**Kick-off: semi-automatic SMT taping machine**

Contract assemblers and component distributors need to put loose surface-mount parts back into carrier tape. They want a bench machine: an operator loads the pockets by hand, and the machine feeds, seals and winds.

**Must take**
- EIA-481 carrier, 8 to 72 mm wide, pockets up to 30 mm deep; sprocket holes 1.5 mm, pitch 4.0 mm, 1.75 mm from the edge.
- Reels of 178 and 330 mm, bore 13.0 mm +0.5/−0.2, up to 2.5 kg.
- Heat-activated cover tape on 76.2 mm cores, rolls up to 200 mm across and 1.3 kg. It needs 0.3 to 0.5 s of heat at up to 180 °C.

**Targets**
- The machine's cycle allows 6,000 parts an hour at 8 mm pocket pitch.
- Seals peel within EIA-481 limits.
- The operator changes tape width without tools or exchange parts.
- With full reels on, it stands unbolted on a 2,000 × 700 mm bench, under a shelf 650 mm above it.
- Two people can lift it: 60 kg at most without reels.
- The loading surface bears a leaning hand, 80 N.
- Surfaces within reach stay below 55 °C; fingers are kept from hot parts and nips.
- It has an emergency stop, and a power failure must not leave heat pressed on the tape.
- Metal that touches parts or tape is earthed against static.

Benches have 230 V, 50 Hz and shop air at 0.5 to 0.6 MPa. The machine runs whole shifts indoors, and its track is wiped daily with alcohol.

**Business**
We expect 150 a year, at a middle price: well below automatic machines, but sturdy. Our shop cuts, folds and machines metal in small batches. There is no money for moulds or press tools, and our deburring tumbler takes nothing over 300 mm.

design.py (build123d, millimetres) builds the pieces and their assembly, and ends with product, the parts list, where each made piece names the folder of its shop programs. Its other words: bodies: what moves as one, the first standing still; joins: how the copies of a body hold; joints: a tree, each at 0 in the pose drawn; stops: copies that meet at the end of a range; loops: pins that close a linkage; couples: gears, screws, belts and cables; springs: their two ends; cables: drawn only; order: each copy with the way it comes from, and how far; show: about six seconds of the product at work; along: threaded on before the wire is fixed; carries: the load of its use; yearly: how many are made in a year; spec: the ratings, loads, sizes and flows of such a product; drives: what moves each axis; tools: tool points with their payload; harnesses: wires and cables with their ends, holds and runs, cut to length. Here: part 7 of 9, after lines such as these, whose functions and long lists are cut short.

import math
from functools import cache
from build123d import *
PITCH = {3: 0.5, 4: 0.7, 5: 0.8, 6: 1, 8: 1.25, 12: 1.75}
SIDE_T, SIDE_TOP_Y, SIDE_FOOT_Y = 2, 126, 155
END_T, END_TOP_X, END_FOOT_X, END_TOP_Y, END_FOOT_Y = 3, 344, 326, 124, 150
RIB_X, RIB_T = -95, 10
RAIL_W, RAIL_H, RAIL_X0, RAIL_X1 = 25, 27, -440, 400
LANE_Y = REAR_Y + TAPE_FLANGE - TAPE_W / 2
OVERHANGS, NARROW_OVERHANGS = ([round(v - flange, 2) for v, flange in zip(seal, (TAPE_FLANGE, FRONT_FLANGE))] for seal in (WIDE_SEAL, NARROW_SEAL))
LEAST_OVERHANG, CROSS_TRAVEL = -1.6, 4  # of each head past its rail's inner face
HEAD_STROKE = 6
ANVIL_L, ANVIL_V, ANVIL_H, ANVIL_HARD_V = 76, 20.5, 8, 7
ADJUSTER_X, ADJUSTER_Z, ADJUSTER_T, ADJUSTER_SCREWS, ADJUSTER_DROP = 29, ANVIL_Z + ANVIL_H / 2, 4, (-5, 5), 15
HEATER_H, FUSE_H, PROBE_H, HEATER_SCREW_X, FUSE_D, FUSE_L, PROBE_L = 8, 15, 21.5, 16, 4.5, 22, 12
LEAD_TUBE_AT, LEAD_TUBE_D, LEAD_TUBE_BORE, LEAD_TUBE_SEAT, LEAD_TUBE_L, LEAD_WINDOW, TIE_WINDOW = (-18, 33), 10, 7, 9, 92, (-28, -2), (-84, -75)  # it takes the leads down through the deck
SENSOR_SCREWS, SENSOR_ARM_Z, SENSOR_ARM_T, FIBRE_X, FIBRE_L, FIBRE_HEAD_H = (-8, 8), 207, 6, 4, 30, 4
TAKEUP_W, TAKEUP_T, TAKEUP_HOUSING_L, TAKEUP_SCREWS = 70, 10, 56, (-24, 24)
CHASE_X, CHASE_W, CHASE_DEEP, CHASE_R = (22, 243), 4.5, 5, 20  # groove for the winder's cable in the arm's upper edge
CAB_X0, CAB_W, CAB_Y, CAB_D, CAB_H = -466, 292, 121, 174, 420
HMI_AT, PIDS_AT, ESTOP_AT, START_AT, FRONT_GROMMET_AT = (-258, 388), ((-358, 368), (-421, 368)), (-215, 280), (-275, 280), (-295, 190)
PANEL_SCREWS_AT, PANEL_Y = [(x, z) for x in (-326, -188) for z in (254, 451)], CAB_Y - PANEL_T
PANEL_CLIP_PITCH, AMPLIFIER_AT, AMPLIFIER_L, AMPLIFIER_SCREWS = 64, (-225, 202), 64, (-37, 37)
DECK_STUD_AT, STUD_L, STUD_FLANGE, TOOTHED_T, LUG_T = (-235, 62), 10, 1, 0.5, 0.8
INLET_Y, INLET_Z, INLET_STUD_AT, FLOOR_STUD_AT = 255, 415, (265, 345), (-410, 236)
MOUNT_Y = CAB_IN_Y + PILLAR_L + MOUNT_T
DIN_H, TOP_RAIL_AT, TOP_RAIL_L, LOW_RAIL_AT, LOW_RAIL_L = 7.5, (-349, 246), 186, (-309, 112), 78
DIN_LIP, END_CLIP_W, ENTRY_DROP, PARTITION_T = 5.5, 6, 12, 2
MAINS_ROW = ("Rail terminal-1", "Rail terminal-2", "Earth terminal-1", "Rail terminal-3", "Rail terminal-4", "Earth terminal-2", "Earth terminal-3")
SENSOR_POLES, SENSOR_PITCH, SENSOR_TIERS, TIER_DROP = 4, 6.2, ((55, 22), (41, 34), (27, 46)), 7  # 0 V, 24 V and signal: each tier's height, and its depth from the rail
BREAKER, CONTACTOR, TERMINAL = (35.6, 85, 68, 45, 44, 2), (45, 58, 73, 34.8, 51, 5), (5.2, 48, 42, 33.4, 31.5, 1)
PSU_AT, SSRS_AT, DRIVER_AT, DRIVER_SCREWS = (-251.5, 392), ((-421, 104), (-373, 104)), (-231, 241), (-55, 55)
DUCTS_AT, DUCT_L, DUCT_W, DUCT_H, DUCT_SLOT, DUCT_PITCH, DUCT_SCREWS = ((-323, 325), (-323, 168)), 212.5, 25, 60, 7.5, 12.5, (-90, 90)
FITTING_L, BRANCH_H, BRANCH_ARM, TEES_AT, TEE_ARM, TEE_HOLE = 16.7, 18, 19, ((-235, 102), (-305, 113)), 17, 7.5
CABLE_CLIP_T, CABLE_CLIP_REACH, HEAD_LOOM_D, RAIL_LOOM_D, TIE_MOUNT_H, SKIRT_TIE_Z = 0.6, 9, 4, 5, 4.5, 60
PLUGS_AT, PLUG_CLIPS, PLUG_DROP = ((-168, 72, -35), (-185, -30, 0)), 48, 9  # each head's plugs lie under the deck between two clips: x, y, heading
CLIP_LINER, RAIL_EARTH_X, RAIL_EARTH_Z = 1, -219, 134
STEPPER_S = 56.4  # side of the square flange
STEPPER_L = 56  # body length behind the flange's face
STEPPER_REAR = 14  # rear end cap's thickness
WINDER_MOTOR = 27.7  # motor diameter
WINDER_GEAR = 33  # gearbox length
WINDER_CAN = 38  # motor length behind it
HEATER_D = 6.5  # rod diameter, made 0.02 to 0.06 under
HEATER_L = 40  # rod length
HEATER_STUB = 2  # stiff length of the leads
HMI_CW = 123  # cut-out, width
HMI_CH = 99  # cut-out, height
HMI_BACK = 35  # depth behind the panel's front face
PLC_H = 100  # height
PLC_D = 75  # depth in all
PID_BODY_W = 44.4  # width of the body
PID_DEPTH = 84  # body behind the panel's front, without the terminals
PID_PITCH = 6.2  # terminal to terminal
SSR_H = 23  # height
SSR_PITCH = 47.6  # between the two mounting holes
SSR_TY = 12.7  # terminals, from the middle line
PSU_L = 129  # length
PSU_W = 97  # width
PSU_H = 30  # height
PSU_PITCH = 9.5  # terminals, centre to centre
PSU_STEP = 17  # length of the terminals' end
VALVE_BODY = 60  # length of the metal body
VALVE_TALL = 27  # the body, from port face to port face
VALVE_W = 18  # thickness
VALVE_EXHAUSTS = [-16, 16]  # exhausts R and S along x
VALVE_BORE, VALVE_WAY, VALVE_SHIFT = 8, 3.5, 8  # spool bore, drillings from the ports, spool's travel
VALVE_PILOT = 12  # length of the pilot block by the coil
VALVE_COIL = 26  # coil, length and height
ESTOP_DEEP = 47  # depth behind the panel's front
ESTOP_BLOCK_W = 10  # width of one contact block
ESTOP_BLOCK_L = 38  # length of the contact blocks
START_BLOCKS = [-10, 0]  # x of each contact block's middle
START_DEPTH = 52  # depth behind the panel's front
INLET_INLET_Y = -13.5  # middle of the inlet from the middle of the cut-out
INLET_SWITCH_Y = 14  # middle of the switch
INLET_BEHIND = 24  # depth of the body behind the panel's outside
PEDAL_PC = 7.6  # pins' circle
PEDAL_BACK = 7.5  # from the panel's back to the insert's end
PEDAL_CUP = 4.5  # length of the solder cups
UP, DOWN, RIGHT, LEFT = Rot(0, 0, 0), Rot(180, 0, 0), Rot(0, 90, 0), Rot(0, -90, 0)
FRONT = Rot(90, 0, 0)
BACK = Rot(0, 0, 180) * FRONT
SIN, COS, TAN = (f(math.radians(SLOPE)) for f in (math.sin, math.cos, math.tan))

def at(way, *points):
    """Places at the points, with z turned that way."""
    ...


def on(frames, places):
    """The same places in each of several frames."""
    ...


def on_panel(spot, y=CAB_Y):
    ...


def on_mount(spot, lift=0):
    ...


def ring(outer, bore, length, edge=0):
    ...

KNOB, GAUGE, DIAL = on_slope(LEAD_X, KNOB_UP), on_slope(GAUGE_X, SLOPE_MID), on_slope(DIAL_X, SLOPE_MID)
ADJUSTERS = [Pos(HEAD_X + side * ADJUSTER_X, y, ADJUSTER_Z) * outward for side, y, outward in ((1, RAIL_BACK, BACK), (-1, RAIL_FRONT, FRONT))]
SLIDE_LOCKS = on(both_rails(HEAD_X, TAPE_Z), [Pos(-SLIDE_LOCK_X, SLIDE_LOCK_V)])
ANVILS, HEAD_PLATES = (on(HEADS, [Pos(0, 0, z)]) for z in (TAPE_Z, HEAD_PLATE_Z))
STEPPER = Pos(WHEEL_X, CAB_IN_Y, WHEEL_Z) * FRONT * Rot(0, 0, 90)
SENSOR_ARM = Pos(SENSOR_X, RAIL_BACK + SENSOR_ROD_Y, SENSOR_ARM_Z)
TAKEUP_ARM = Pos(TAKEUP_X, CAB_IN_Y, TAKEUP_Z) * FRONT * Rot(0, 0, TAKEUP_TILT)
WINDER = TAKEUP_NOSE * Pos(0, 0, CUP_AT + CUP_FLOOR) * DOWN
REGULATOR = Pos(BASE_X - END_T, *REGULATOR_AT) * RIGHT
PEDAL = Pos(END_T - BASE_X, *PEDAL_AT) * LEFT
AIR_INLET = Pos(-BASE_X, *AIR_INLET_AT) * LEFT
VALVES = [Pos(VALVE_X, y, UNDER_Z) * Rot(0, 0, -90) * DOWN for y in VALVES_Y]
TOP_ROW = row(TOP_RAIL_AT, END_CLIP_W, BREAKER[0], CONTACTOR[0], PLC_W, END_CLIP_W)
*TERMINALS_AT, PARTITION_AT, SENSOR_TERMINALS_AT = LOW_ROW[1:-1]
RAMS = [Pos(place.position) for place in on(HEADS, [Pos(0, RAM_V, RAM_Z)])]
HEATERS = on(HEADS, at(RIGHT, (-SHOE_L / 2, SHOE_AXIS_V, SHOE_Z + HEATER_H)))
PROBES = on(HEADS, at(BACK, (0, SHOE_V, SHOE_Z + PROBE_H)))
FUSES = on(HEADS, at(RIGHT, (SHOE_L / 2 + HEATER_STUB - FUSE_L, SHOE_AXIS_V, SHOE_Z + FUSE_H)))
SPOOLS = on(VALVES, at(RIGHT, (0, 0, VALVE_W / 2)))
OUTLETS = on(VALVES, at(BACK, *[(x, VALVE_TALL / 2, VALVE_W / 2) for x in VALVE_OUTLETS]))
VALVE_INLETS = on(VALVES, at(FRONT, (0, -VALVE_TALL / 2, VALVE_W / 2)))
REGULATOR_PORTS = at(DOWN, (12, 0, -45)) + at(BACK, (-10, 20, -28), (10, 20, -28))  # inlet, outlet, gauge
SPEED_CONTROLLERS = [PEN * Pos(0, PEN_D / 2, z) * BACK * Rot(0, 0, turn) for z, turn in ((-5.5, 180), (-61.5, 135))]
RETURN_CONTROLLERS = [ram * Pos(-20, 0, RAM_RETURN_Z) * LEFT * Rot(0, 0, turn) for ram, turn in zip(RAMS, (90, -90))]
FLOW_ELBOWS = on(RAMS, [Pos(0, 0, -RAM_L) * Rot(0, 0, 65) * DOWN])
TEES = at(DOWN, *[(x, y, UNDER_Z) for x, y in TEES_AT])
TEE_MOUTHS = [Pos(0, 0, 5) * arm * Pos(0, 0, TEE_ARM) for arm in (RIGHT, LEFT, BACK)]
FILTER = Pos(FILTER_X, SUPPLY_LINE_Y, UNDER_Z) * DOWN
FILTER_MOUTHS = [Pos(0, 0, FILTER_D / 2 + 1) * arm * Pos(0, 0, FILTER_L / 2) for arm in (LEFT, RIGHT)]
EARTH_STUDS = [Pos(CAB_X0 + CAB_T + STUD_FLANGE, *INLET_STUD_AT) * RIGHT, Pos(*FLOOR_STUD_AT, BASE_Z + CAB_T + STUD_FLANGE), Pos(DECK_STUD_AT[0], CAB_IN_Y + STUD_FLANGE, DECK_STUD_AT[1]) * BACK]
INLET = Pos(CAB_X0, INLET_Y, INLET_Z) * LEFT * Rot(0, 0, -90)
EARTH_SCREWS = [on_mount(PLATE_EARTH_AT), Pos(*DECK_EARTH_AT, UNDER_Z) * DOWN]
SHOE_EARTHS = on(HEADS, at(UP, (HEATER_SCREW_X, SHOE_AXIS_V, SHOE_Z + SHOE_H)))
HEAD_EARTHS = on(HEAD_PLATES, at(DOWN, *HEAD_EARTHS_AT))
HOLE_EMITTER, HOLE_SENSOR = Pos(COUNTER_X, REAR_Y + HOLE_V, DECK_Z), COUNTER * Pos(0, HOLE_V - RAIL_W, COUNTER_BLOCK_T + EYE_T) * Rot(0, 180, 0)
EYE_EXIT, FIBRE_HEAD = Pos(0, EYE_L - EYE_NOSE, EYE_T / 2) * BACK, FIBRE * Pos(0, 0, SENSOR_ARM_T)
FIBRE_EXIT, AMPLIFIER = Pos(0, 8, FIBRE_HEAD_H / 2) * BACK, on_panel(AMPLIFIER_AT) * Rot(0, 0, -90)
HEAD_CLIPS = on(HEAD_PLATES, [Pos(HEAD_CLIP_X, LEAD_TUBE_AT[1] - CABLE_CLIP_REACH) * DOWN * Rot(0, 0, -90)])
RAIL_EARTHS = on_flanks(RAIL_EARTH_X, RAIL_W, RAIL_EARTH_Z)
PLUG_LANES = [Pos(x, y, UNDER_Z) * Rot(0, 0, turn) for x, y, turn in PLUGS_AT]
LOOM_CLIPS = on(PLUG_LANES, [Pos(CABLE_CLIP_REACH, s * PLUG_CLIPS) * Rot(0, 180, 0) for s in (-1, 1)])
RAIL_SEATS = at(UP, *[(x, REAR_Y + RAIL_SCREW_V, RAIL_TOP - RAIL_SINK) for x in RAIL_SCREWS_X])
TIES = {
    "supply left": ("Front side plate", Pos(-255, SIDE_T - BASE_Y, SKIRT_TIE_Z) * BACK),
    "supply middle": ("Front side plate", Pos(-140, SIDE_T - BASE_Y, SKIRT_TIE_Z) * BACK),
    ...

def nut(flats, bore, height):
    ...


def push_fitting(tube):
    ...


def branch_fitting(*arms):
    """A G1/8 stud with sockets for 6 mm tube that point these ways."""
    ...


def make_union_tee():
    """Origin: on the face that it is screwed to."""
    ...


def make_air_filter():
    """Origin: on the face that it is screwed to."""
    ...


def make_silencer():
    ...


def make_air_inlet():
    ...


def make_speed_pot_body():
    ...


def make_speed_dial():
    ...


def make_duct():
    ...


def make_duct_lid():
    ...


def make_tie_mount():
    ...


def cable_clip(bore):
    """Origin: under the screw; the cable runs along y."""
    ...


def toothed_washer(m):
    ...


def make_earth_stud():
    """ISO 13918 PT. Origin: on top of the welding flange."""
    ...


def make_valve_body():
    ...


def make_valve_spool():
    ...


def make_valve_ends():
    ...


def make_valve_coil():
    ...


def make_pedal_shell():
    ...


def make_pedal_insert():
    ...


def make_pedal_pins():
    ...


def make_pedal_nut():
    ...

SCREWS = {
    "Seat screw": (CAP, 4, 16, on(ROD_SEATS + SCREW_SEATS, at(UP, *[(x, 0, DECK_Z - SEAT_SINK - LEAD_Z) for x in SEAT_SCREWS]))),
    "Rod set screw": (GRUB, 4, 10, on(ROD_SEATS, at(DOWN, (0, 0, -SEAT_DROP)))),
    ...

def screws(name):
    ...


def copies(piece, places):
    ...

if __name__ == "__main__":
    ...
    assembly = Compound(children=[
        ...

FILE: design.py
        GAUGE * Pos(0, 0, -SIDE_T) * DOWN * ring(46, 40, 4, 0.5),  # Gauge ring-1
        DIAL * make_speed_pot_body(),  # Speed pot body-1
        DIAL * Pos(0, 0, -6.5) * ring(6, 0, 17.5, 0.4),  # Speed pot shaft-1
        DIAL * nut(11, 8, 2),  # Speed pot nut-1
        DIAL * make_speed_dial(),  # Speed dial-1
        AIR_INLET * make_air_inlet(),  # Air inlet-1
        AIR_INLET * Pos(0, 0, -END_T) * DOWN * nut(17, 14, 4),  # Air inlet nut-1
        PEDAL * make_pedal_shell(),  # Pedal socket shell-1
        PEDAL * make_pedal_insert(),  # Pedal socket insert-1
        PEDAL * make_pedal_pins(),  # Pedal socket pins-1
        PEDAL * Pos(0, 0, END_T - 2) * make_pedal_nut(),  # Pedal socket nut-1
        *copies(make_valve_body(), VALVES),  # Valve body
        *copies(make_valve_spool(), SPOOLS),  # Valve spool
        *copies(make_valve_ends(), VALVES),  # Valve ends
        *copies(make_valve_coil(), VALVES),  # Valve coil
        *copies(push_fitting(6), on([REGULATOR], REGULATOR_PORTS[:2])),  # Supply fitting
        VALVE_INLETS[0] * branch_fitting(LEFT, RIGHT),  # Branch tee-1
        VALVE_INLETS[1] * branch_fitting(RIGHT),  # Valve elbow-1
        *copies(make_union_tee(), TEES),  # Union tee
        FILTER * make_air_filter(),  # Air filter-1
        *copies(make_duct(), [on_mount(spot) for spot in DUCTS_AT]),  # Duct
        *copies(make_duct_lid(), [on_mount(spot, DUCT_H) for spot in DUCTS_AT]),  # Duct lid
        *copies(make_tie_mount(), [place for _, place in TIES.values()]),  # Tie mount
        *copies(cable_clip(HEAD_LOOM_D), HEAD_CLIPS),  # Head clip
        *copies(cable_clip(RAIL_LOOM_D), LOOM_CLIPS),  # Loom clip
        *copies(make_earth_stud(), EARTH_STUDS),  # Earth stud
        *copies(toothed_washer(4), EARTH_SCREWS),  # Earth washer
        *copies(ring(7, 4.3, TOOTHED_T), on(EARTH_STUDS, [Pos(0, 0, LUG_T)])),  # Stud washer
        *copies(nut(7, 4, 3.2), on(EARTH_STUDS, [Pos(0, 0, TOOTHED_T + LUG_T)])),  # Earth nut
        *copies(toothed_washer(3), SHOE_EARTHS),  # Shoe earth washer
        *copies(toothed_washer(3), HEAD_EARTHS),  # Head earth washer
        *screws("Head earth screw"),  # Head earth screw
        *copies(ring(7, 4.3, TOOTHED_T), RAIL_SEATS),  # Rail washer
        *copies(toothed_washer(3), RAIL_EARTHS),  # Rail earth washer
        *copies(push_fitting(4), [REGULATOR * REGULATOR_PORTS[2], *OUTLETS]),  # Outlet fitting
        *copies(make_silencer(), on(VALVES, at(FRONT, *[(x, -VALVE_TALL / 2, VALVE_W / 2) for x in VALVE_EXHAUSTS]))),  # Silencer
        *screws("Seat screw"),  # Seat screw
        *screws("Rod set screw"),  # Rod set screw
        *screws("Rib screw"),  # Rib screw
        *screws("Rib foot screw"),  # Rib foot screw
        *screws("End plate screw"),  # End plate screw

        *screws("Trough cap screw"),  # Trough cap screw
        *screws("Side plate screw"),  # Side plate screw
        *screws("Strip screw"),  # Strip screw
        *screws("Corner screw"),  # Corner screw
        *screws("Valve screw"),  # Valve screw
        *screws("Joint set screw"),  # Joint set screw
        *screws("Knob seat screw"),  # Knob seat screw
        *screws("Knob set screw"),  # Knob set screw
        *screws("Rear rail screw"),  # Rear rail screw
        *screws("Front rail screw"),  # Front rail screw
        *screws("Table screw"),  # Table screw
        *screws("Table edge screw"),  # Table edge screw
        *screws("Support foot screw"),  # Support foot screw
        *screws("Support top screw"),  # Support top screw
        *screws("Lip screw"),  # Lip screw
        *screws("Hold-down screw"),  # Hold-down screw
        *screws("Pressure block screw"),  # Pressure block screw
        *screws("Lock block screw"),  # Lock block screw
        *screws("Rear seat screw"),  # Rear seat screw
        *screws("Front seat screw"),  # Front seat screw
        *screws("Wheel set screw"),  # Wheel set screw
        *screws("Shroud screw"),  # Shroud screw
        *screws("Exit guide screw"),  # Exit guide screw
        *screws("Coupling screw"),  # Coupling screw
        *screws("Coupling guard screw"),  # Coupling guard screw
        *screws("Nip guard screw"),  # Nip guard screw
        *screws("Post screw"),  # Post screw
        *screws("Stop rod set screw"),  # Stop rod set screw
        *screws("Stop rod grip screw"),  # Stop rod grip screw
        *screws("Arm set screw"),  # Arm set screw
        *screws("Axle set screw"),  # Axle set screw
        *screws("Bracket screw"),  # Bracket screw
        *screws("Cylinder screw"),  # Cylinder screw
        *screws("Adjuster plate screw"),  # Adjuster plate screw
        *screws("Slide lock screw"),  # Slide lock screw
        *screws("Shoe screw"),  # Shoe screw
        *screws("Head plate screw"),  # Head plate screw
        *screws("Guard screw"),  # Guard screw
        *screws("Head clip screw"),  # Head clip screw
        *screws("Head cover screw"),  # Head cover screw
        *screws("Loom clip screw"),  # Loom clip screw
        *screws("Shoe earth screw"),  # Shoe earth screw
        *screws("Rail earth screw"),  # Rail earth screw
        *screws("Earth screw"),  # Earth screw
        *screws("Tee screw"),  # Tee screw
        *screws("Filter screw"),  # Filter screw
        *screws("Amplifier screw"),  # Amplifier screw
        *screws("Duct screw"),  # Duct screw
        *screws("Heater set screw"),  # Heater set screw
        *screws("Guide post screw"),  # Guide post screw
        *screws("Guide clamp screw"),  # Guide clamp screw
        *screws("Collar set screw"),  # Collar set screw
        *screws("Counter bracket screw"),  # Counter bracket screw
        *screws("Counter block screw"),  # Counter block screw
        *screws("Counter box screw"),  # Counter box screw
        *screws("Hole sensor screw"),  # Hole sensor screw
        *screws("Sensor seat screw"),  # Sensor seat screw
        *screws("Sensor rod screw"),  # Sensor rod screw
        *screws("Sensor arm screw"),  # Sensor arm screw
        *screws("Arm foot screw"),  # Arm foot screw
        *screws("Supply housing screw"),  # Supply housing screw
        *screws("Supply disc screw"),  # Supply disc screw
        *screws("Hub set screw"),  # Hub set screw
        *screws("Take-up arm screw"),  # Take-up arm screw
        *screws("Take-up housing screw"),  # Take-up housing screw
        *screws("Winder screw"),  # Winder screw
        *screws("Cup set screw"),  # Cup set screw
        *screws("Winder set screw"),  # Winder set screw
        *screws("Reel boss screw"),  # Reel boss screw
        *screws("Chuck plate screw"),  # Chuck plate screw
        *screws("Cover arm screw"),  # Cover arm screw
        *screws("Cover seat screw"),  # Cover seat screw
        *screws("Cover clamp screw"),  # Cover clamp screw
        *screws("Cover collar set screw"),  # Cover collar set screw
        *screws("Cover disc screw"),  # Cover disc screw
        *screws("Core rib screw"),  # Core rib screw
        *screws("Cover hub screw"),  # Cover hub screw
        *screws("Cover hub set screw"),  # Cover hub set screw
        *screws("Cabinet deck screw"),  # Cabinet deck screw
        *screws("Back cover screw"),  # Back cover screw
        *screws("Feed motor screw"),  # Feed motor screw
        *screws("Jack screw"),  # Jack screw
        *screws("Inlet screw"),  # Inlet screw
        *screws("Pillar screw"),  # Pillar screw
        *screws("Mounting plate screw"),  # Mounting plate screw
        *screws("Mounting rail screw"),  # Mounting rail screw
        *screws("Unit screw"),  # Unit screw
        *screws("Power supply screw"),  # Power supply screw
        *screws("Board pillar screw"),  # Board pillar screw
        *screws("Board screw"),  # Board screw
    ])


# ---------------------------------------------------------------- Product

ALUMINIUM, ALUMINIUM_SHEET, SHEET, MILD, STAINLESS, TURNED = "aluminium 6061-T6", "aluminium 5052-H32", "steel DC01", "mild steel S235", "stainless steel 304", "stainless steel 303"
TOUGH, SPRING_WIRE = "alloy steel 42CrMo4", "stainless spring steel 301"
ANODISED, PAINT = "aluminium", "#b4b4b4 paint"
CARDAN = "universal joint 16 x 40, bores 8, 5 N m"
CLEVIS = "clevis M4 x 16 with clip pin"
BUSH = "sintered bronze bush 12 x 16 x 12"
SEAL_CYLINDER = "double-acting flat twin-rod air cylinder, two bores 10 x 10, with extended rods, pulls 54 N at 6 bar"
SPOOL_VALVE = "pilot-operated 5/2 spool valve for air, G1/8, solenoid 24 V DC 3 W"
AIR_REGULATOR = "panel air regulator G1/8, 0.5 to 7 bar"
AIR_GAUGE = "panel pressure gauge 40, 0 to 10 bar, 4 mm tube"
SPEED_POT = "rotary potentiometer 24 mm, 10k linear, short knurled shaft, M8"
DUCT = "slotted wiring duct 25 x 60 with lid, 212 long"
BULKHEAD = "push-in bulkhead union M14, 6 mm tube"
ABOVE, BELOW, BEHIND, BEFORE, RIGHT_END, LEFT_END = (0, 0, 1), (0, 0, -1), (0, 1, 0), (0, -1, 0), (1, 0, 0), (-1, 0, 0)
OFF_SLOPE, UNDER_SLOPE = (0, -COS, SIN), (0, COS, -SIN)
REELS = ("supply", "take-up")
SIDES = ("rear", "front")
CROSS_RANGES = [[round(LEAST_OVERHANG + moved - overhang, 2) for moved in (0, CROSS_TRAVEL)] for overhang in OVERHANGS]
COVER_CLAMPS = ("Cover hub screw", "Cover hub set screw")


def point(place, z=0):
    return tuple(round(v, 4) for v in (place * Pos(0, 0, z)).position)


def way(place):
    return tuple(round(v, 6) for v in place.z_axis.direction)


def male(d, start, end, pitch=None):
    start, end = (p if isinstance(p, tuple) else (0, 0, p) for p in (start, end))
    return {"male": True, "d": d, "pitch": pitch or PITCH[d], "from": start, "to": end}


def female(d, start, end, pitch=None):
    return male(d, start, end, pitch) | {"male": False}


def made(folder, material, finish, *threads):
    return {"folder": folder, "material": material, "finish": finish} | ({"threads": threads} if threads else {})


def bought(name, material, finish, grams, *threads, **more):
    return {"bought": name, "material": material, "finish": finish, "grams": grams} | ({"threads": threads} if threads else {}) | more


def clip(size):
    return bought(f"shaft circlip DIN 471 {size}", "spring steel", "blackened steel", 0.7, flexible=True)


def one(*names, k=1):
    return [f"{name}-{k}" for name in names]


def every(name, count=None):
    return [f"{name}-{k + 1}" for k in range(count or len(SCREWS[name][3]))]


def pair(name, k):
    return every(name, 2 * k)[-2:]


def half(k, *names):
    """The screws of the first or second of two like sub-assemblies."""
    return [copy for name in names for copies in [every(name)] for copy in copies[(k - 1) * len(copies) // 2:k * len(copies) // 2]]


def put(copies, side, travel, **more):
    return {"put": [copies] if isinstance(copies, str) else copies, "from": side, "travel": travel} | more


def drive_in(*names, k=None, then=()):
    """Steps that put these screws in, each along its own axis; then: the rest of their way out."""
    steps = {}
    for name in names:
        _, _, length, places = SCREWS[name]
        for copy, place in zip(every(name), places):
            if not k or copy in half(k, name):
                first = [v * (length + 2) for v in way(place)]
                steps.setdefault((name, way(place)), {"put": [], "path": [first, *then]} if then else put([], way(place), length + 2))["put"].append(copy)
    return list(steps.values())


def from_back(copies, first):
    """A step through the cabinet's open back."""
    return {"put": copies, "path": [first, (0, CAB_D, 0)]}


def stick(base, *then):
    """Steps that put the tie mounts on a piece; then: the rest of their way out."""
    return [{"put": [f"Tie mount-{k}"], "path": [[6 * v for v in way(place)], *then]} for k, (piece, place) in enumerate(TIES.values(), 1) if piece == base]


def group(name, first, *steps):
    return {"group": name, "steps": [{"put": [first] if isinstance(first, str) else first}, *steps]}


def bearing(name, k):
    return one(f"{name} bearing outer", f"{name} bearing inner", k=k)


def joint(name, kind, parent, body, where, axis, **more):
    return {"name": name, "type": kind, "on": parent, "moves": body, "at": where, "axis": axis} | more


def turned_out(length, m):
    """Degrees, in whole turns, that take a screw out of so long a thread."""
    return 360 * math.ceil(length / PITCH[m])


def adjuster_turn(moved):
    """Degrees of an adjusting screw that move its head so far inward."""
    return round(360 * moved / PITCH[3])


# The seal lines are set for narrow tape before the track is closed under 12 mm
NARROW_SEALS = {name: value for side, wide, narrow in zip(SIDES, OVERHANGS, NARROW_OVERHANGS) for name, value in ((f"{side} slide lock", 180), (f"{side} adjuster", adjuster_turn(narrow - wide)))}


def head_joints(k, parent):
    side, adjuster = SIDES[k - 1], ADJUSTERS[k - 1]
    turns, unlocked = [adjuster_turn(moved) for moved in CROSS_RANGES[k - 1]], {f"{side} slide lock": 180}
    return [joint(f"{side} slide lock", "screw", parent, f"{side} slide lock", point(SLIDE_LOCKS[k - 1]), ABOVE, pitch=PITCH[4], range=[0, turned_out(SCREWS["Slide lock screw"][2] - ANVIL_H, 4)], comes_out=True),
            joint(f"{side} adjuster", "hinge", parent, f"{side} adjuster", point(adjuster, ADJUSTER_T / 2), way(adjuster), range=turns, after=unlocked, holds_by=one("Wave washer", "Adjusting screw", k=k)),
            joint(f"{side} seal line", "slide", parent, f"{side} cross slide", point(adjuster, -RAIL_W / 2), way(adjuster * DOWN), range=CROSS_RANGES[k - 1], after=unlocked, holds_by=one("Slide lock screw", "Anvil", k=k)),
            joint(f"{side} seal", "slide", f"{side} cross slide", f"{side} head", point(RAMS[k - 1]), BELOW, range=[0, HEAD_STROKE])]


def index(n):
    return {"feed": n * 40, "take-up": n * 30, "supply": n * 14, "cover roll": n * 16}


# ---------------------------------------------------------------- Wiring and air lines

LIVE, NEUTRAL, EARTH, SWITCHED = (f"0.75 mm2 {colour}" for colour in ("brown", "blue", "green-yellow", "black"))
PLUS, MINUS, SIGNAL = "0.5 mm2 red", "0.5 mm2 white", "0.25 mm2 violet"
MAINS_LIFT, CONTROL_LIFT, LEFT_LOOM_X, RIGHT_LOOM_X, PLC_PITCH, PLUG_LEAD = 22, 45, -453, -195, 5.08, 38.5
LOW_TIER, PLUS_TIER, SIGNAL_TIER = SENSOR_TIERS
FRONT_WIRED, WIRED = "Panel screw-1", "Brake nut-1"  # the last pieces before the mounting plate, and before the lids


def across(place):
    return tuple(round(v, 6) for v in place.x_axis.direction)


def end(copy, by, place, z=0, **more):
    """The wires leave along the place's z, and count along its x."""
    return {"on": copy, "by": by, "at": point(place, z), "out": way(place), "row": across(place)} | more


def lug(copy, m, place, out, washer=TOOTHED_T):
    return {"on": copy, "by": f"ring M{m}", "at": point(place, washer), "out": out, "row": way(place)}


def inlet_tabs(up, **more):
    return end("Mains inlet-1", "spade 4.8", INLET * Pos(0, up) * DOWN, INLET_BEHIND + 1, **more)


def over_plate(x, z, lift):
    return round(x, 2), MOUNT_Y + lift, round(z, 2)


def terminal(copy, x, z, lift, out, pitch, by="ferrule"):
    return {"on": copy, "by": by, "at": over_plate(x, z, lift), "out": out, "row": RIGHT_END if out[2] else ABOVE, "pitch": pitch}


def poles(copy, unit, spot, middle, out):
    """Entries of a unit on a rail; middle: the pole, counted from the left, that they lie about."""
    width, height, _, _, shoulder, count = unit
    return terminal(copy, spot[0] + (middle - (count + 1) / 2) * width / count, spot[1] + out[2] * height / 2, DIN_H + shoulder - ENTRY_DROP, out, width / count)


def breaker(out):
    return poles("Circuit breaker-1", BREAKER, TOP_ROW[1], 1.5, out)


def contactor(middle, out):
    return poles("Contactor-1", CONTACTOR, TOP_ROW[2], middle, out)


def strip(first, last, out):
    return poles(MAINS_ROW[first - 1], TERMINAL, TERMINALS_AT[first - 1], 1 + (last - first) / 2, out)


def tiers(out, *clamps):
    """Entries of the sensor terminals, each as its pole and its tier."""
    x, z = SENSOR_TERMINALS_AT
    pins = [over_plate(x + (pole - (SENSOR_POLES + 1) / 2) * SENSOR_PITCH, z + out[2] * height / 2, DIN_H + depth - TIER_DROP) for pole, (height, depth) in clamps]
    middle = [round(sum(values) / len(pins), 2) for values in zip(*pins)]
    return {"on": "Sensor terminals-1", "by": "ferrule", "at": (*middle[:2], z + out[2] * LOW_TIER[0] / 2), "out": out, "row": BEHIND, "pins": {str(k): pin for k, pin in enumerate(pins, 1)}}


def logic(middle, out):
    return terminal("Logic controller-1", TOP_ROW[3][0] + middle * PLC_PITCH, TOP_ROW[3][1] + out[2] * PLC_H / 2, DIN_H + PLC_D / 2, out, PLC_PITCH)


def supply(middle):
    z = PSU_AT[1] - PSU_W / 2 + 3 + (middle - 0.5) * PSU_PITCH
    return terminal("Power supply-1", PSU_AT[0] - (PSU_L - PSU_STEP) / 2, z, PSU_H - 13, LEFT_END, PSU_PITCH, "fork")


def relay(k, out):
    x, z = SSRS_AT[k - 1]
    return terminal(f"Solid state relay terminals-{k}", x, z + out[2] * (SSR_PITCH / 2 + 4), SSR_H - 7, out, 2 * SSR_TY)


def controller(k, column, middle):
    x, z = PIDS_AT[k - 1]
    return terminal(f"Temperature controller terminals-{k}", x + column * (PID_BODY_W - 9) / 2, z + middle * PID_PITCH, CAB_Y + PID_DEPTH - 2 - MOUNT_Y, BEHIND, PID_PITCH)


def driver(up):
    return terminal("Stepper driver-1", DRIVER_AT[0] + 4, DRIVER_AT[1] + up, 70, RIGHT_END, 5)


def board(ref, out=BELOW):
    return {"board": "Interface board-1", "ref": ref, "out": out}


def contact(copy, spot, x, deep, out):
    return {"on": copy, "by": "ferrule", "at": (spot[0] + x, PANEL_Y + deep, spot[1] + out[2] * ESTOP_BLOCK_L / 2), "out": out, "row": RIGHT_END, "pitch": ESTOP_BLOCK_W, "after": FRONT_WIRED}


def slot(duct, n, lift, side=0):
    """A point in a duct at its n-th slot from the left; side: in its upper (1) or lower (-1) wall."""
    x, z = DUCTS_AT[duct - 1]
    return over_plate(x - DUCT_L / 2 + (n - 0.5) * DUCT_PITCH, z + side * DUCT_W / 2, lift)


def fork(where, along=RIGHT_END):
    return {"at": where, "along": along}


def ties(*names, d=4, aside=0):
    return {name: {"tie": f"Tie mount-{k}", "at": point(place * Pos(0, aside), TIE_MOUNT_H + d / 2), "along": across(place), "after": FRONT_WIRED} for k, (name, (_, place)) in enumerate(TIES.items(), 1) if name in names}


def clipped(copy, place, bore):
    return {"by": copy, "at": point(place * Pos(CABLE_CLIP_REACH, 0), bore / 2 + CLIP_LINER + CABLE_CLIP_T), "along": way(place * BACK)}


def in_chase(x, behind=0):
    """A point of the winder's cable in the take-up arm's groove, or so far behind it."""
    return point(TAKEUP_ARM * Pos(x, TAKEUP_W / 2 - CHASE_DEEP + 2), -TAKEUP_T / 2 - behind)


def dressed(*via, **more):
    return {"via": list(via), "dressed": True} | more


def ducted(duct, *via):
    return {"via": list(via), "in": f"Duct-{duct}"}


def chain(net, wire, amps, *pins):
    """One net from terminal to terminal; two wires that share one have a twin ferrule."""
    return [[net, a, b, wire, amps] for a, b in zip(pins, pins[1:])]


def cable(kind, d, start, stop, amps, *cores, first=1):
    return {"kind": kind, "d": d, "from": start, "to": stop, "cores": [[net, str(k + 1), str(k + first), colour, amps] for k, (net, colour) in enumerate(cores)]}


def line(name, start, stop, kind, d, via, holds=None, cores=None, after=WIRED):
    """A hose, a fibre or one cable between two units."""
    return {"name": name, "after": after, "ends": {"a": start, "b": stop}, "holds": holds or {}, "runs": [["a", *via, "b"]],
            "cables": [cable(kind, d, "a", "b", *cores) if cores else {"kind": kind, "d": d, "from": "a", "to": "b"}]}


def hose(name, d, start, stop, *via):
    return line(name, end(start[0], "fitting", *start[1:]), end(stop[0], "fitting", *stop[1:]), {6: "PU hose 6x4", 4: "PU hose 4x2.5"}[d], d, via, ties(*[v for v in via if v in TIES], d=d))


def air(port, valve, open_at):
    """The passage from the air inlet to a cylinder's port."""
    return {"of": "air", "bar": 3, "in": point(AIR_INLET, 5), "out": point(port), "open": {valve: open_at}, "shut": {valve: VALVE_SHIFT - open_at}, "bore": 1.5}


MAINS = {
    "name": "Mains", "after": WIRED,
    "ends": {"inlet": inlet_tabs(INLET_SWITCH_Y + 3.5, pitch=8), "stud": lug("Earth stud-2", 4, EARTH_STUDS[1], LEFT_END, washer=0),
             "plate": lug("Earth screw-1", 4, EARTH_SCREWS[0], ABOVE) | {"after": "Earth screw-1"},
             "breaker in": breaker(ABOVE), "breaker out": breaker(BELOW), "contactor in": contactor(1, ABOVE), "contactor out": contactor(1, BELOW),
             "supply": supply(2), "strip": strip(1, len(MAINS_ROW), ABOVE),
             **{f"controller {k}": controller(k, -1, -2) for k in (1, 2)}, **{f"relay {k}": relay(k, ABOVE) for k in (1, 2)}},
    "holds": {"upper 2": fork(slot(1, 2, MAINS_LIFT)), "corner": fork(over_plate(LEFT_LOOM_X, 195, MAINS_LIFT), ABOVE),
              **{f"{name} {n}": fork(slot(duct, n, MAINS_LIFT)) for duct, name in ((1, "upper"), (2, "lower")) for n in (1, 3, 5)}},
    "runs": [dressed("inlet", 0, (-398, INLET_Y - 6, INLET_Z + 14), (-404, 240, 375), slot(1, 2, 36, 1), "upper 2", cover="sleeve"), dressed("stud", 0, (-446, 228, 52), (LEFT_LOOM_X, 226, 110), "corner"),
             dressed("corner", 0, "plate"),
             dressed("corner", 0, over_plate(LEFT_LOOM_X, 305, MAINS_LIFT), slot(1, 0, MAINS_LIFT), "upper 1", cover="ties"), ducted(1, "upper 1", 0, "upper 2", 0, "upper 3", 0, "upper 5"),
             dressed("upper 1", 0, slot(1, 1, 36, -1), "breaker in"), dressed("upper 1", 0, slot(1, 1, 34, 1), "controller 2", cover="sleeve"), dressed("upper 3", 0, slot(1, 3, 34, -1), "contactor in"),
             dressed("upper 5", 0, slot(1, 5, 32, 1), "controller 1", cover="sleeve"), dressed("upper 5", 0, slot(1, 7.5, MAINS_LIFT), slot(1, 8, MAINS_LIFT, 1), "supply"),
             dressed("corner", 0, slot(2, 0, MAINS_LIFT), "lower 1", cover="ties"), ducted(2, "lower 1", 0, "lower 3", 0, "lower 5"),
             dressed("lower 1", 0, slot(2, 1, 36, 1), "breaker out"), dressed("lower 1", 0, "relay 1"), dressed("lower 3", 0, slot(2, 3, 34, 1), "contactor out"),
             dressed("lower 5", 0, "relay 2"), dressed("lower 5", 0, slot(2, 8, MAINS_LIFT), slot(2, 9, 27, -1), "strip")],
    "wires": [["L", "inlet.1", "breaker in.1", LIVE, 1.4], ["N", "inlet.2", "breaker in.2", NEUTRAL, 1.4],
              *[["PE", f"strip.{pole}", pin, EARTH, 0] for pole, pin in ((3, "stud.1"), (6, "plate.1"), (7, "supply.3"))],
              *chain("L1", LIVE, 0.9, "breaker out.1", "contactor in.1"), *chain("L1", LIVE, 0.5, "breaker out.1", "controller 2.1", "controller 1.1", "supply.1"),
              *chain("N1", NEUTRAL, 0.43, "breaker out.2", "strip.2"), *chain("N1", NEUTRAL, 0.9, "breaker out.2", "controller 2.2", "controller 1.2", "supply.2", "strip.5"),
              *chain("L2", SWITCHED, 0.9, "contactor out.1", "relay 1.1", "relay 2.1"),
              ["HEAT1", "relay 1.2", "strip.1", SWITCHED, 0.43], ["HEAT2", "relay 2.2", "strip.4", SWITCHED, 0.43]],
}

CONTROL = {
    "name": "Control", "after": WIRED,
    "ends": {"supply": supply(5.5), "logic supply": logic(-6.5, ABOVE), "inputs": logic(0, ABOVE), "link": logic(6.5, ABOVE), "outputs": logic(0, BELOW),
             "contactor in": contactor(4, ABOVE), "contactor out": contactor(4, BELOW), "driver signals": driver(29), "driver supply": driver(-11.5),
             "board": board("J1", ABOVE), "strip": tiers(ABOVE, (1, PLUS_TIER), (1, LOW_TIER), (2, SIGNAL_TIER), (3, SIGNAL_TIER), (2, LOW_TIER), (4, SIGNAL_TIER)),
             "panel": {"on": "Touch panel housing-1", "by": "pluggable 3.81 4", "at": (HMI_AT[0] - HMI_CW / 12, PANEL_Y + 0.6 * HMI_BACK, HMI_AT[1] - HMI_CH / 2 + 4), "out": BELOW, "row": RIGHT_END},
             **{f"stop {name}": contact("Emergency stop contacts-1", ESTOP_AT, 0, ESTOP_DEEP - 8, out) for name, out in (("in", ABOVE), ("out", BELOW))},
             **{f"start {name}": contact("Start blocks-1", START_AT, sum(START_BLOCKS) / 2, START_DEPTH - 8, out) for name, out in (("in", ABOVE), ("out", BELOW))},
             **{f"controller {k}": controller(k, 1, -2) for k in (1, 2)}, **{f"relay {k}": relay(k, BELOW) for k in (1, 2)}},
    "holds": {**{f"upper {n}": fork(slot(1, n, CONTROL_LIFT)) for n in (6, 8, 10, 13)}, **{f"lower {n}": fork(slot(2, n, CONTROL_LIFT)) for n in (6, 10, 17)},
              "right high": fork(over_plate(RIGHT_LOOM_X, 285, CONTROL_LIFT), ABOVE), "right low": fork(over_plate(RIGHT_LOOM_X, 245, CONTROL_LIFT), ABOVE),
              "under buttons": fork((-252, 158, 222), ABOVE), "over buttons": fork((-257, 151, 305), ABOVE), "relays": fork(over_plate(-397, 75, 36), ABOVE)},
    "runs": [dressed("controller 2", 0, slot(1, 3, 42, 1), slot(1, 4, CONTROL_LIFT), "upper 6"), ducted(1, "upper 6", 0, "upper 8", 0, "upper 10", 0, "upper 13"),
             dressed("upper 6", 0, "contactor in"), dressed("upper 6", 0, slot(1, 6, CONTROL_LIFT, 1), "controller 1"), dressed("upper 8", 0, "logic supply"),
             dressed("upper 8", 0, slot(1, 8, 50, 1), over_plate(-332, 385, 50), over_plate(-340, 399, 30), "supply"), dressed("upper 10", 0, "inputs"), dressed("upper 13", 0, "link", cover="twisted"),
             dressed("upper 13", 0, slot(1, 17.5, CONTROL_LIFT), over_plate(RIGHT_LOOM_X, 305, CONTROL_LIFT), "right high"), dressed("right high", 0, "right low", cover="spiral"),
             dressed("right high", 0, "driver signals"), dressed("right low", 0, "driver supply"),
             dressed("right low", 0, over_plate(RIGHT_LOOM_X, 232, 20), (RIGHT_LOOM_X, 165, 228), (-200, 152, 165), (-248, 152, 165), "under buttons", cover="spiral"),  # a loop lets the panel come out
             dressed("under buttons", 0, "stop out"), dressed("under buttons", 0, "start out"),
             dressed("under buttons", 0, (-254, 156, 255), "over buttons", cover="spiral"), dressed("over buttons", 0, "panel"), dressed("over buttons", 0, (-270, 164, 318), "start in"),
             dressed("over buttons", 0, (-238, 156, 324), "stop in"),
             dressed("right low", 0, over_plate(RIGHT_LOOM_X, 188, CONTROL_LIFT), slot(2, 18, CONTROL_LIFT), "lower 17", cover="spiral"), ducted(2, "lower 17", 0, "lower 10", 0, "lower 6"),
             dressed("lower 17", 0, slot(2, 17, 22, -1), "board"), dressed("lower 10", 0, "outputs"), dressed("lower 10", 0, slot(2, 11, 35), slot(2, 11, 27, -1), "strip"), dressed("lower 6", 0, "contactor out"),
             dressed("lower 6", 0, slot(2, 4, CONTROL_LIFT), slot(2, 3, 42, -1), "relays"), *[dressed("relays", 0, over_plate(x, 60, 26), f"relay {k}") for k, (x, _) in enumerate(SSRS_AT, 1)]],
    "wires": [*chain("P24", PLUS, 0.4, "supply.3", "logic supply.1", "outputs.6"), *chain("P24", PLUS, 0.4, "supply.3", "panel.1", "stop in.1"),
              *chain("P24", PLUS, 2.5, "supply.4", "contactor in.1"), *chain("SENSOR24", PLUS, 0.07, "strip.1", "logic supply.3"), *chain("P24", PLUS, 0.02, "supply.4", "start in.1", "stop in.2"),
              *chain("GND", MINUS, 0.4, "supply.1", "logic supply.2", "strip.2"), *chain("GND", MINUS, 0.05, "strip.5", "inputs.6"), *chain("GND", MINUS, 0.3, "supply.1", "panel.2"),
              *chain("GND", MINUS, 1.7, "supply.2", "driver supply.2"), *chain("GND", MINUS, 0.02, "driver supply.2", "driver signals.3"), *chain("GND", MINUS, 0.9, "supply.2", "board.2", "contactor out.3", "outputs.7", "driver signals.4"),
              *chain("READY", PLUS, 0.13, "stop out.1", "start in.2", "contactor in.2"), *chain("COIL", PLUS, 0.13, "start out.2", "contactor in.3", "contactor out.2"),
              ["+24V_IN", "contactor out.1", "driver supply.1", PLUS, 1.7], ["+24V_IN", "contactor out.1", "board.1", PLUS, 0.8],
              *[[net, pin, f"inputs.{k}", SIGNAL, 0.01] for k, (net, pin) in enumerate((("STOP", "stop out.2"), ("START", "start out.1"), ("HOLE", "strip.3"), ("POCKET", "strip.4"), ("PEDAL", "strip.6")), 1)],
              *[[net, f"outputs.{k}", pin, SIGNAL, 0.01] for k, (net, pin) in enumerate((("STEP", "driver signals.1"), ("DIR", "driver signals.2"), ("RUN", "board.3"), ("SEAL", "board.4"), ("LIFT", "board.5")), 1)],
              ["RS485_A", "link.1", "panel.3", SIGNAL, 0.01], ["RS485_B", "link.2", "panel.4", SIGNAL, 0.01],
              *[[f"RELAY{k}{pole}", f"controller {k}.{pin}", f"relay {k}.{pin}", SIGNAL, 0.02] for k in (1, 2) for pin, pole in ((1, "+"), (2, "-"))]],
}


def head_looms(k, name, loop, under_deck, *inside):
    """A sealing head's own leads, which go down its tube and end in two plugs under the deck; the earth strap of its shoe; and the loom from the plugs into the cabinet."""
    head, lane, own, fixed = HEAD_PLATES[k - 1], PLUG_LANES[k - 1], f"{name.capitalize()} head", f"{name.capitalize()} loom"
    hot = [f"0.75 mm2 PTFE {colour}" for colour in ("brown", "blue", "green-yellow")]
    near, far = (clipped(f"Loom clip-{n}", LOOM_CLIPS[n - 1], RAIL_LOOM_D) for n in (2 * k - 1, 2 * k))
    earth, strap = (lug(f"Head earth screw-{n}", 3, HEAD_EARTHS[n - 1], way(head * out)) | {"after": f"Head earth screw-{n}"} for n, out in ((2 * k - 1, LEFT), (2 * k, RIGHT)))

    def within(x, v, z):
        return point(head * Pos(x, v, z))

    def plugs(out, mate):
        return {plug: {"by": kind, "at": point(lane * Pos(x, 0, -PLUG_DROP)), "out": way(lane * out), "row": across(lane), "mates": f"{mate}.{plug}", "fitted_in_place": True}
                for plug, kind, x in (("heater plug", "Mini-Fit 2x2", -4), ("probe plug", "JST SM 2", 8))}

    def probe_cable(start, stop):
        return [cable("2x0.14 flex type K thermocouple cable", 2.5, start, stop, 0, (f"K{k}+", "green"), (f"K{k}-", "white"))]

    return [{"name": own, "after": WIRED,
             "ends": {"heater": end(f"Heater leads-{k}", "lead", HEATERS[k - 1], HEATER_L + HEATER_STUB, pitch=0.4 * HEATER_D), "fuse": end(f"Thermal fuse-{k}", "lead", FUSES[k - 1], FUSE_L, pitch=2),
                      "earth": earth, "probe": end(f"Thermocouple-{k}", "lead", PROBES[k - 1], PROBE_L), **plugs(FRONT, fixed)},
             "holds": {"shoe": fork(within(38, 17, -21), way(head * BACK)), "plate": fork(within(8, LEAD_TUBE_AT[1], -4), across(head)), "head": clipped(f"Head clip-{k}", HEAD_CLIPS[k - 1], HEAD_LOOM_D),
                       "window": fork(within(*LEAD_TUBE_AT, LEAD_WINDOW[0] + 4), ABOVE), "deck": near,
                       "mouth": {"tie": f"Lead tube-{k}", "at": within(*LEAD_TUBE_AT, sum(TIE_WINDOW) / 2), "along": ABOVE}},
             "runs": [*[dressed(*via, cover="white sleeve") for via in (("heater", 0, "shoe"), ("fuse", 0, "shoe"), ("shoe", 0, within(30, 31, -15), "plate"), ("plate", 0, "head"), ("head", 0, "window"))],
                      *[{"via": via, "cover": "white sleeve"} for via in (["window", 56, "mouth", *loop, "deck"], ["deck", PLUG_LEAD, "heater plug"])],
                      dressed("earth", 0, "plate"), ["probe", 32, within(-9, 32, -13), "window"], ["deck", PLUG_LEAD, "probe plug"]],
             "wires": [[f"HEAT{k}", "heater plug.1", "fuse.1", hot[0], 0.43], [f"FUSED{k}", "fuse.2", "heater.1", hot[0], 0.43], ["N1", "heater.2", "heater plug.2", hot[1], 0.43],
                       ["PE", "heater plug.3", "earth.1", hot[2], 0]],
             "cables": probe_cable("probe", "probe plug")},
            {"name": f"{name.capitalize()} shoe earth", "after": WIRED,
             "ends": {"plate": strap, "shoe": lug(f"Shoe earth screw-{k}", 3, SHOE_EARTHS[k - 1], across(head)) | {"after": f"Shoe earth screw-{k}"}},
             "runs": [dressed("plate", 0, within(40, 13.5, -5), "shoe")], "wires": [["PE", "plate.1", "shoe.1", hot[2], 0]]},
            {"name": fixed, "after": WIRED,
             "ends": {**plugs(BACK, own), "strip": strip(3 * k - 2, 3 * k, BELOW), "controller": controller(k, 1, 2)},
             "holds": {"deck": far, **ties(f"{name} head", f"{name} head entry", d=RAIL_LOOM_D), **ties(f"{name} probe", f"{name} probe low", d=2.5)},
             "runs": [["probe plug", PLUG_LEAD, "deck"], {"via": ["heater plug", PLUG_LEAD, "deck", *under_deck, f"{name} head"], "cover": "sleeve"}, *inside],
             "wires": [[net, f"strip.{pin}", f"heater plug.{pin}", wire, amps] for pin, (net, wire, amps) in enumerate(zip((f"HEAT{k}", "N1", "PE"), hot, (0.43, 0.43, 0)), 1)],
             "cables": probe_cable("probe plug", "controller")}]


HEAD_LOOMS = [
    *head_looms(1, "rear", [169, (-272, 26, 68), (-242, 27, 66), (-218, 22, 95)], [110, (-134, 138, 104), (-174, 153, 98), "rear head entry", 63],
                ["rear head", 140, (-315, 160, 75), (-330, 187, 66), "strip"], ["rear head", 100, "rear probe low", 70, "rear probe", 300, (-385, 165, 330), (-385, 180, 400), (-355, 225, 405), "controller"]),
    *head_looms(2, "front", [209, (-240, -104, 58), (-205, -116, 55), (-186, -115, 95)], [290, (-172, 55, 92), (-146, 100, 96), (-138, 135, 94), (-174, 157, 92)],
                ["front head", 120, (-300, 160, 68), (-314, 187, 62), "strip"], ["front head", 135, "front probe low", 70, "front probe", 280, (-393, 165, 330), (-393, 180, 400), (-400, 222, 408), "controller"]),
    {"name": "Rail earth", "after": WIRED, "ends": {side: lug(f"Rail earth screw-{k}", 3, RAIL_EARTHS[k - 1], BELOW) for k, side in enumerate(SIDES, 1)},
     "runs": [["rear", 165, (RAIL_EARTH_X, LANE_Y, 72), "front"]], "wires": [["PE", "rear.1", "front.1", "1.5 mm2 flex green-yellow", 0]]},
]


def sensor_lead(name, start, d, k, signal, *via):
    """Each sensor's own cable is threaded through the front grommet by its free end. k: its place among the three. signal: the net of its third core, if any."""
    aside, turn = 3 * (k - 1), math.radians(120 * k)
    grommet = on_panel(FRONT_GROMMET_AT) * Pos(2 * math.cos(turn), 2 * math.sin(turn))
    cores = [["SENSOR24", "1", "1", "brown", 0.04], ["GND", "2", "2", "blue", 0.04], *[[net, "3", "3", "black", 0.01] for net in signal]]
    return {"name": name, "after": WIRED, "ends": {"sensor": start, "strip": tiers(BELOW, *[(k + 1, tier) for tier in (PLUS_TIER, LOW_TIER, SIGNAL_TIER)[:len(cores)]])}, "holds": ties("sensors", *via, d=d, aside=aside),
            "runs": [["sensor", *via, point(grommet, 12), point(grommet, -8), (-295 + aside, 143, 175), "sensors", 145, (-290 + aside, 165, 92), (-298 + aside, 190, 60), "strip"]],
            "cables": [{"kind": f"{len(cores)}x0.14 cable", "d": d, "from": "sensor", "to": "strip", "cores": cores}]}


SENSORS = [
    sensor_lead("Hole emitter", end("Hole emitter-1", "lead", HOLE_EMITTER * EYE_EXIT), 2.6, 0, [], 125, (-126, 45, 131), (-150, 78, 132), "hole sensor", 222, (-285, 88, 160)),
    sensor_lead("Hole sensor", end("Hole sensor-1", "lead", HOLE_SENSOR * EYE_EXIT), 2.6, 1, ["HOLE"], 130, (-128, 27, 173), (-141, 33.5, 175), (-165, 62, 150), "hole sensor", 220, (-285, 88, 165)),
    sensor_lead("Fibre amplifier", end("Fibre amplifier-1", "lead", AMPLIFIER * Pos(0, 0, 16) * LEFT, AMPLIFIER_L / 2), 3.5, 2, ["POCKET"], 210, (-245, 102, 251), (-285, 88, 215)),
]

VALVE_CABLES = {
    "name": "Valves", "after": WIRED,
    "ends": {**{f"valve {k}": end(f"Valve coil-{k}", "lead", valve * Pos(VALVE_BODY / 2 + VALVE_PILOT + VALVE_COIL + 8, VALVE_TALL / 2 + 14, VALVE_W / 2) * RIGHT) for k, valve in enumerate(VALVES, 1)}, "board": board("J4")},
    "holds": {**ties("valve front"), **ties("valves", "valves right", "valves middle", "valves left", "valves entry", d=6.5)},
    "runs": [["valve 1", 125, (268, -122, 100), "valve front", 132, (256, 0, 94), (252, 25, 96), "valves"], ["valve 2", 120, (274, 4, 92), (262, 22, 78), "valves"],
             ["valves", 150, (236, 150, 72), "valves right", 110, "valves middle", 110, "valves left", 125, (RIB_X, 172, 64), "valves entry", 128, (-174, 168, 55), (-205, 185, 55), "board"]],
    "cables": [cable("2x0.25 cable", 3.8, f"valve {k}", "board", 0.13, ("+24V", "brown"), (net, "blue"), first=first) for k, net, first in ((1, "SEAL_COIL", 3), (2, "LIFT_COIL", 1))],
}

LINES = [
    {"name": "Inlet links", "after": WIRED, "ends": {"socket": inlet_tabs(INLET_INLET_Y - 2, pitch=14), "switch": inlet_tabs(INLET_SWITCH_Y - 3.5, pitch=8)},
     "runs": [dressed("socket", 0, (-408, INLET_Y, INLET_Z - 2.5), "switch")], "wires": [["L0", "socket.1", "switch.1", LIVE, 1.4], ["N0", "socket.2", "switch.2", NEUTRAL, 1.4]]},
    {"name": "Inlet earth", "after": WIRED, "ends": {"socket": inlet_tabs(INLET_INLET_Y + 2), "stud": lug("Earth stud-1", 4, EARTH_STUDS[0], ABOVE, washer=0)},
     "runs": [dressed("socket", 0, (-404, 262, INLET_Z - 16), (-412, 265, INLET_Z - 34), (-450, 265, INLET_Z - 36), "stud")], "wires": [["PE", "socket.1", "stud.1", EARTH, 0]]},
    {"name": "Feed motor", "after": WIRED,
     "ends": {"motor": end("Feed motor leads-1", "lead", STEPPER * Pos(0, -STEPPER_S / 2, STEPPER_REAR * 0.6 - STEPPER_L) * FRONT, 12, pitch=1.6), "driver": driver(-26.5)},
     "runs": [dressed("motor", 0, (-260, 174, 135), (-200, 174, 190), over_plate(-184, 203, 20), over_plate(-186, 210, 60), "driver", cover="sleeve")],
     "wires": [[net, f"motor.{k}", f"driver.{k}", f"AWG22 {colour}", 2.8] for k, (net, colour) in enumerate((("A+", "black"), ("A-", "green"), ("B+", "red"), ("B-", "blue")), 1)]},
    {"name": "Deck earth", "after": WIRED, "ends": {"stud": lug("Earth stud-3", 4, EARTH_STUDS[2], RIGHT_END, washer=0), "deck": lug("Earth screw-2", 4, EARTH_SCREWS[1], BEHIND)},
     "runs": [dressed("stud", 0, (-200, 158, 56), (-174, 161, 57), (-130, 155, 62), (-118, 110, 105), "deck")], "wires": [["PE", "stud.1", "deck.1", "1.5 mm2 green-yellow", 0]]},

    {"name": "Winder", "after": WIRED, "ends": {"motor": end("Winder motor-1", "solder", WINDER * DOWN, WINDER_GEAR + WINDER_CAN + 6, pitch=0.66 * WINDER_MOTOR), "board": board("J2")},
     "holds": {**{name: {"by": "glue", "on": "Take-up arm-1", "at": in_chase(x), "along": across(TAKEUP_ARM)} for name, x in (("tip", CHASE_X[0] + 10), ("root", CHASE_X[1] - 10))}, **ties("winder left", "winder right")},
     "runs": [["motor", 145, (-697, 212, 176), in_chase(CHASE_X[0] - CHASE_R, CHASE_R), "tip"], dressed("tip", 0, "root"),
              ["root", 140, in_chase(CHASE_X[1] + CHASE_R, CHASE_R), (-448, 166, 85), "winder left", 120, "winder right", 95, (-255, 185, 52), "board"]],
     "cables": [cable("2x0.25 cable", 3.8, "motor", "board", 0.5, ("+24V", "brown"), ("WINDER", "blue"))]},
    line("Speed dial", end("Speed pot body-1", "solder", DIAL * DOWN, 18.5, pitch=7), board("J3"), "3x0.14 screened cable", 3.5,
         [105, "dial front", 95, "dial middle", 95, "dial rear", 85, "dial entry", 140, (-174, 164, 54), (-225, 180, 52)], ties("dial front", "dial middle", "dial rear", "dial entry"), (0.01, ("DIAL_A", "brown"), ("DIAL_W", "white"), ("DIAL_B", "green"))),
    line("Pedal", end("Pedal socket pins-1", "solder", PEDAL * DOWN, PEDAL_BACK + PEDAL_CUP, pitch=PEDAL_PC), tiers(BELOW, (4, PLUS_TIER), (4, SIGNAL_TIER)), "2x0.25 cable", 3.8,
         [75, "pedal left", 105, "pedal right", 145, (-152, 140, 58), (-174, 165, 62), "pedal floor", 122, (-281, 200, 54)], ties("pedal left", "pedal right", "pedal floor"), (0.01, ("SENSOR24", "brown"), ("PEDAL", "blue"))),
    line("Pocket fibre", end("Pocket fibre head-1", "lead", FIBRE_HEAD * FIBRE_EXIT), end("Fibre amplifier-1", "fitting", AMPLIFIER * Pos(0, 0, 16) * RIGHT, AMPLIFIER_L / 2), "black twin plastic fibre", 2.2,
         [43, "arm", 150, (-85, 35, 214), (-86, 66, 185), "fibre", 120],
         {"arm": {"tie": "Sensor arm-1", "at": point(SENSOR_ARM * Pos(FIBRE_X + 1.5, -15), SENSOR_ARM_T + 1.2), "along": BEHIND}, **ties("fibre", d=2.2)}),
    hose("Air supply", 6, ("Air inlet-1", AIR_INLET * DOWN, 26), ("Air filter-1", FILTER * FILTER_MOUTHS[0]), 145, "supply left", 115, "supply middle", 115, "supply right", 125),
    hose("Filtered air", 6, ("Air filter-1", FILTER * FILTER_MOUTHS[1]), ("Supply fitting-1", REGULATOR * REGULATOR_PORTS[0], FITTING_L), 49, "filtered air", 145),
    hose("Regulated air", 6, ("Supply fitting-2", REGULATOR * REGULATOR_PORTS[1], FITTING_L), ("Branch tee-1", VALVE_INLETS[0] * Pos(0, 0, BRANCH_H) * RIGHT, BRANCH_ARM), 58),
    hose("Valve link", 6, ("Branch tee-1", VALVE_INLETS[0] * Pos(0, 0, BRANCH_H) * LEFT, BRANCH_ARM), ("Valve elbow-1", VALVE_INLETS[1] * Pos(0, 0, BRANCH_H) * RIGHT, BRANCH_ARM), 83),
    hose("Gauge line", 4, ("Outlet fitting-1", REGULATOR * REGULATOR_PORTS[2], FITTING_L), ("Gauge case-1", GAUGE * DOWN, 36), 135, (310, -68, 66)),
    {"name": "Head air", "after": WIRED,
     "ends": {**{f"valve {k}": end(f"Outlet fitting-{k + 1}", "fitting", OUTLETS[k - 1], FITTING_L) for k in (1, 2)},
              **{f"tee {k}": end(f"Union tee-{k}", "fitting", tee * TEE_MOUTHS[0]) for k, tee in enumerate(TEES, 1)}},
     "holds": {**ties("seal valve", "seal right", "seal left", d=8), "parting": fork((-170, 109, 86))},
     "runs": [["valve 1", 90, (256, 10, 104), "seal valve"], ["valve 2", 110, (254, 5, 100), "seal valve"],
              {"via": ["seal valve", 130, "seal right", 140, "seal left", 245, (RIB_X, 162, 95), (-125, 140, 80), "parting"], "cover": "ties"}, ["parting", 58, "tee 1"], ["parting", 125, "tee 2"]],
     "cables": [{"kind": "PU hose 4x2.5", "d": 4, "from": f"valve {k}", "to": f"tee {k}"} for k in (1, 2)]},
    hose("Rear return air", 4, ("Union tee-2", TEES[1] * TEE_MOUTHS[2]), ("Return controller-1", RETURN_CONTROLLERS[0] * Pos(0, 0, 8) * RIGHT, 15), 90),
    hose("Front return air", 4, ("Union tee-2", TEES[1] * TEE_MOUTHS[1]), ("Return controller-2", RETURN_CONTROLLERS[1] * Pos(0, 0, 8) * RIGHT, 15), 315, (-346, 70, 102), (-335, -80, 100), (-312, -130, 92)),
    hose("Rear seal air", 4, ("Union tee-1", TEES[0] * TEE_MOUTHS[2]), ("Flow elbow-1", FLOW_ELBOWS[0] * Pos(0, 0, 18) * RIGHT, 16), 130, (-222, 72, 75), (-240, 50, 36)),
    hose("Front seal air", 4, ("Union tee-1", TEES[0] * TEE_MOUTHS[1]), ("Flow elbow-2", FLOW_ELBOWS[1] * Pos(0, 0, 18) * RIGHT, 16), 325, (-305, 60, 90), (-325, -60, 62), (-298, -122, 48)),
    {"name": "Roller air", "after": WIRED,
     "ends": {**{f"valve {k}": end(f"Outlet fitting-{k + 3}", "fitting", OUTLETS[k + 1], FITTING_L) for k in (1, 2)},
              **{f"cylinder {k}": end(f"Speed controller-{k}", "fitting", place * Pos(0, 0, 8) * RIGHT, 15) for k, place in enumerate(SPEED_CONTROLLERS, 1)}},
     "holds": {**ties("roller right", "roller left", d=8), "parting": fork((-185, 66, 80))},
     "runs": [["valve 1", 110, "roller right"], ["valve 2", 110, "roller right"], {"via": ["roller right", 140, "roller left", 270, (RIB_X, 143, 95), (-132, 112, 78), "parting"], "cover": "ties"},
              ["parting", 72, "cylinder 1"], ["parting", 77, "cylinder 2"]],
     "cables": [{"kind": "PU hose 4x2.5", "d": 4, "from": f"valve {k}", "to": f"cylinder {3 - k}"} for k in (1, 2)]},
]


product = {
    "name": "semi-automatic SMT taping machine",
    "yearly": 150,
    "pieces": {
        "Deck": made("deck", ALUMINIUM, ANODISED),
        "Right end plate": made("right_end_plate", SHEET, PAINT),
        "Left end plate": made("left_end_plate", SHEET, PAINT),
        "Trough cap": made("trough_cap", ALUMINIUM, PAINT),
        "Front side plate": made("front_side_plate", SHEET, PAINT),
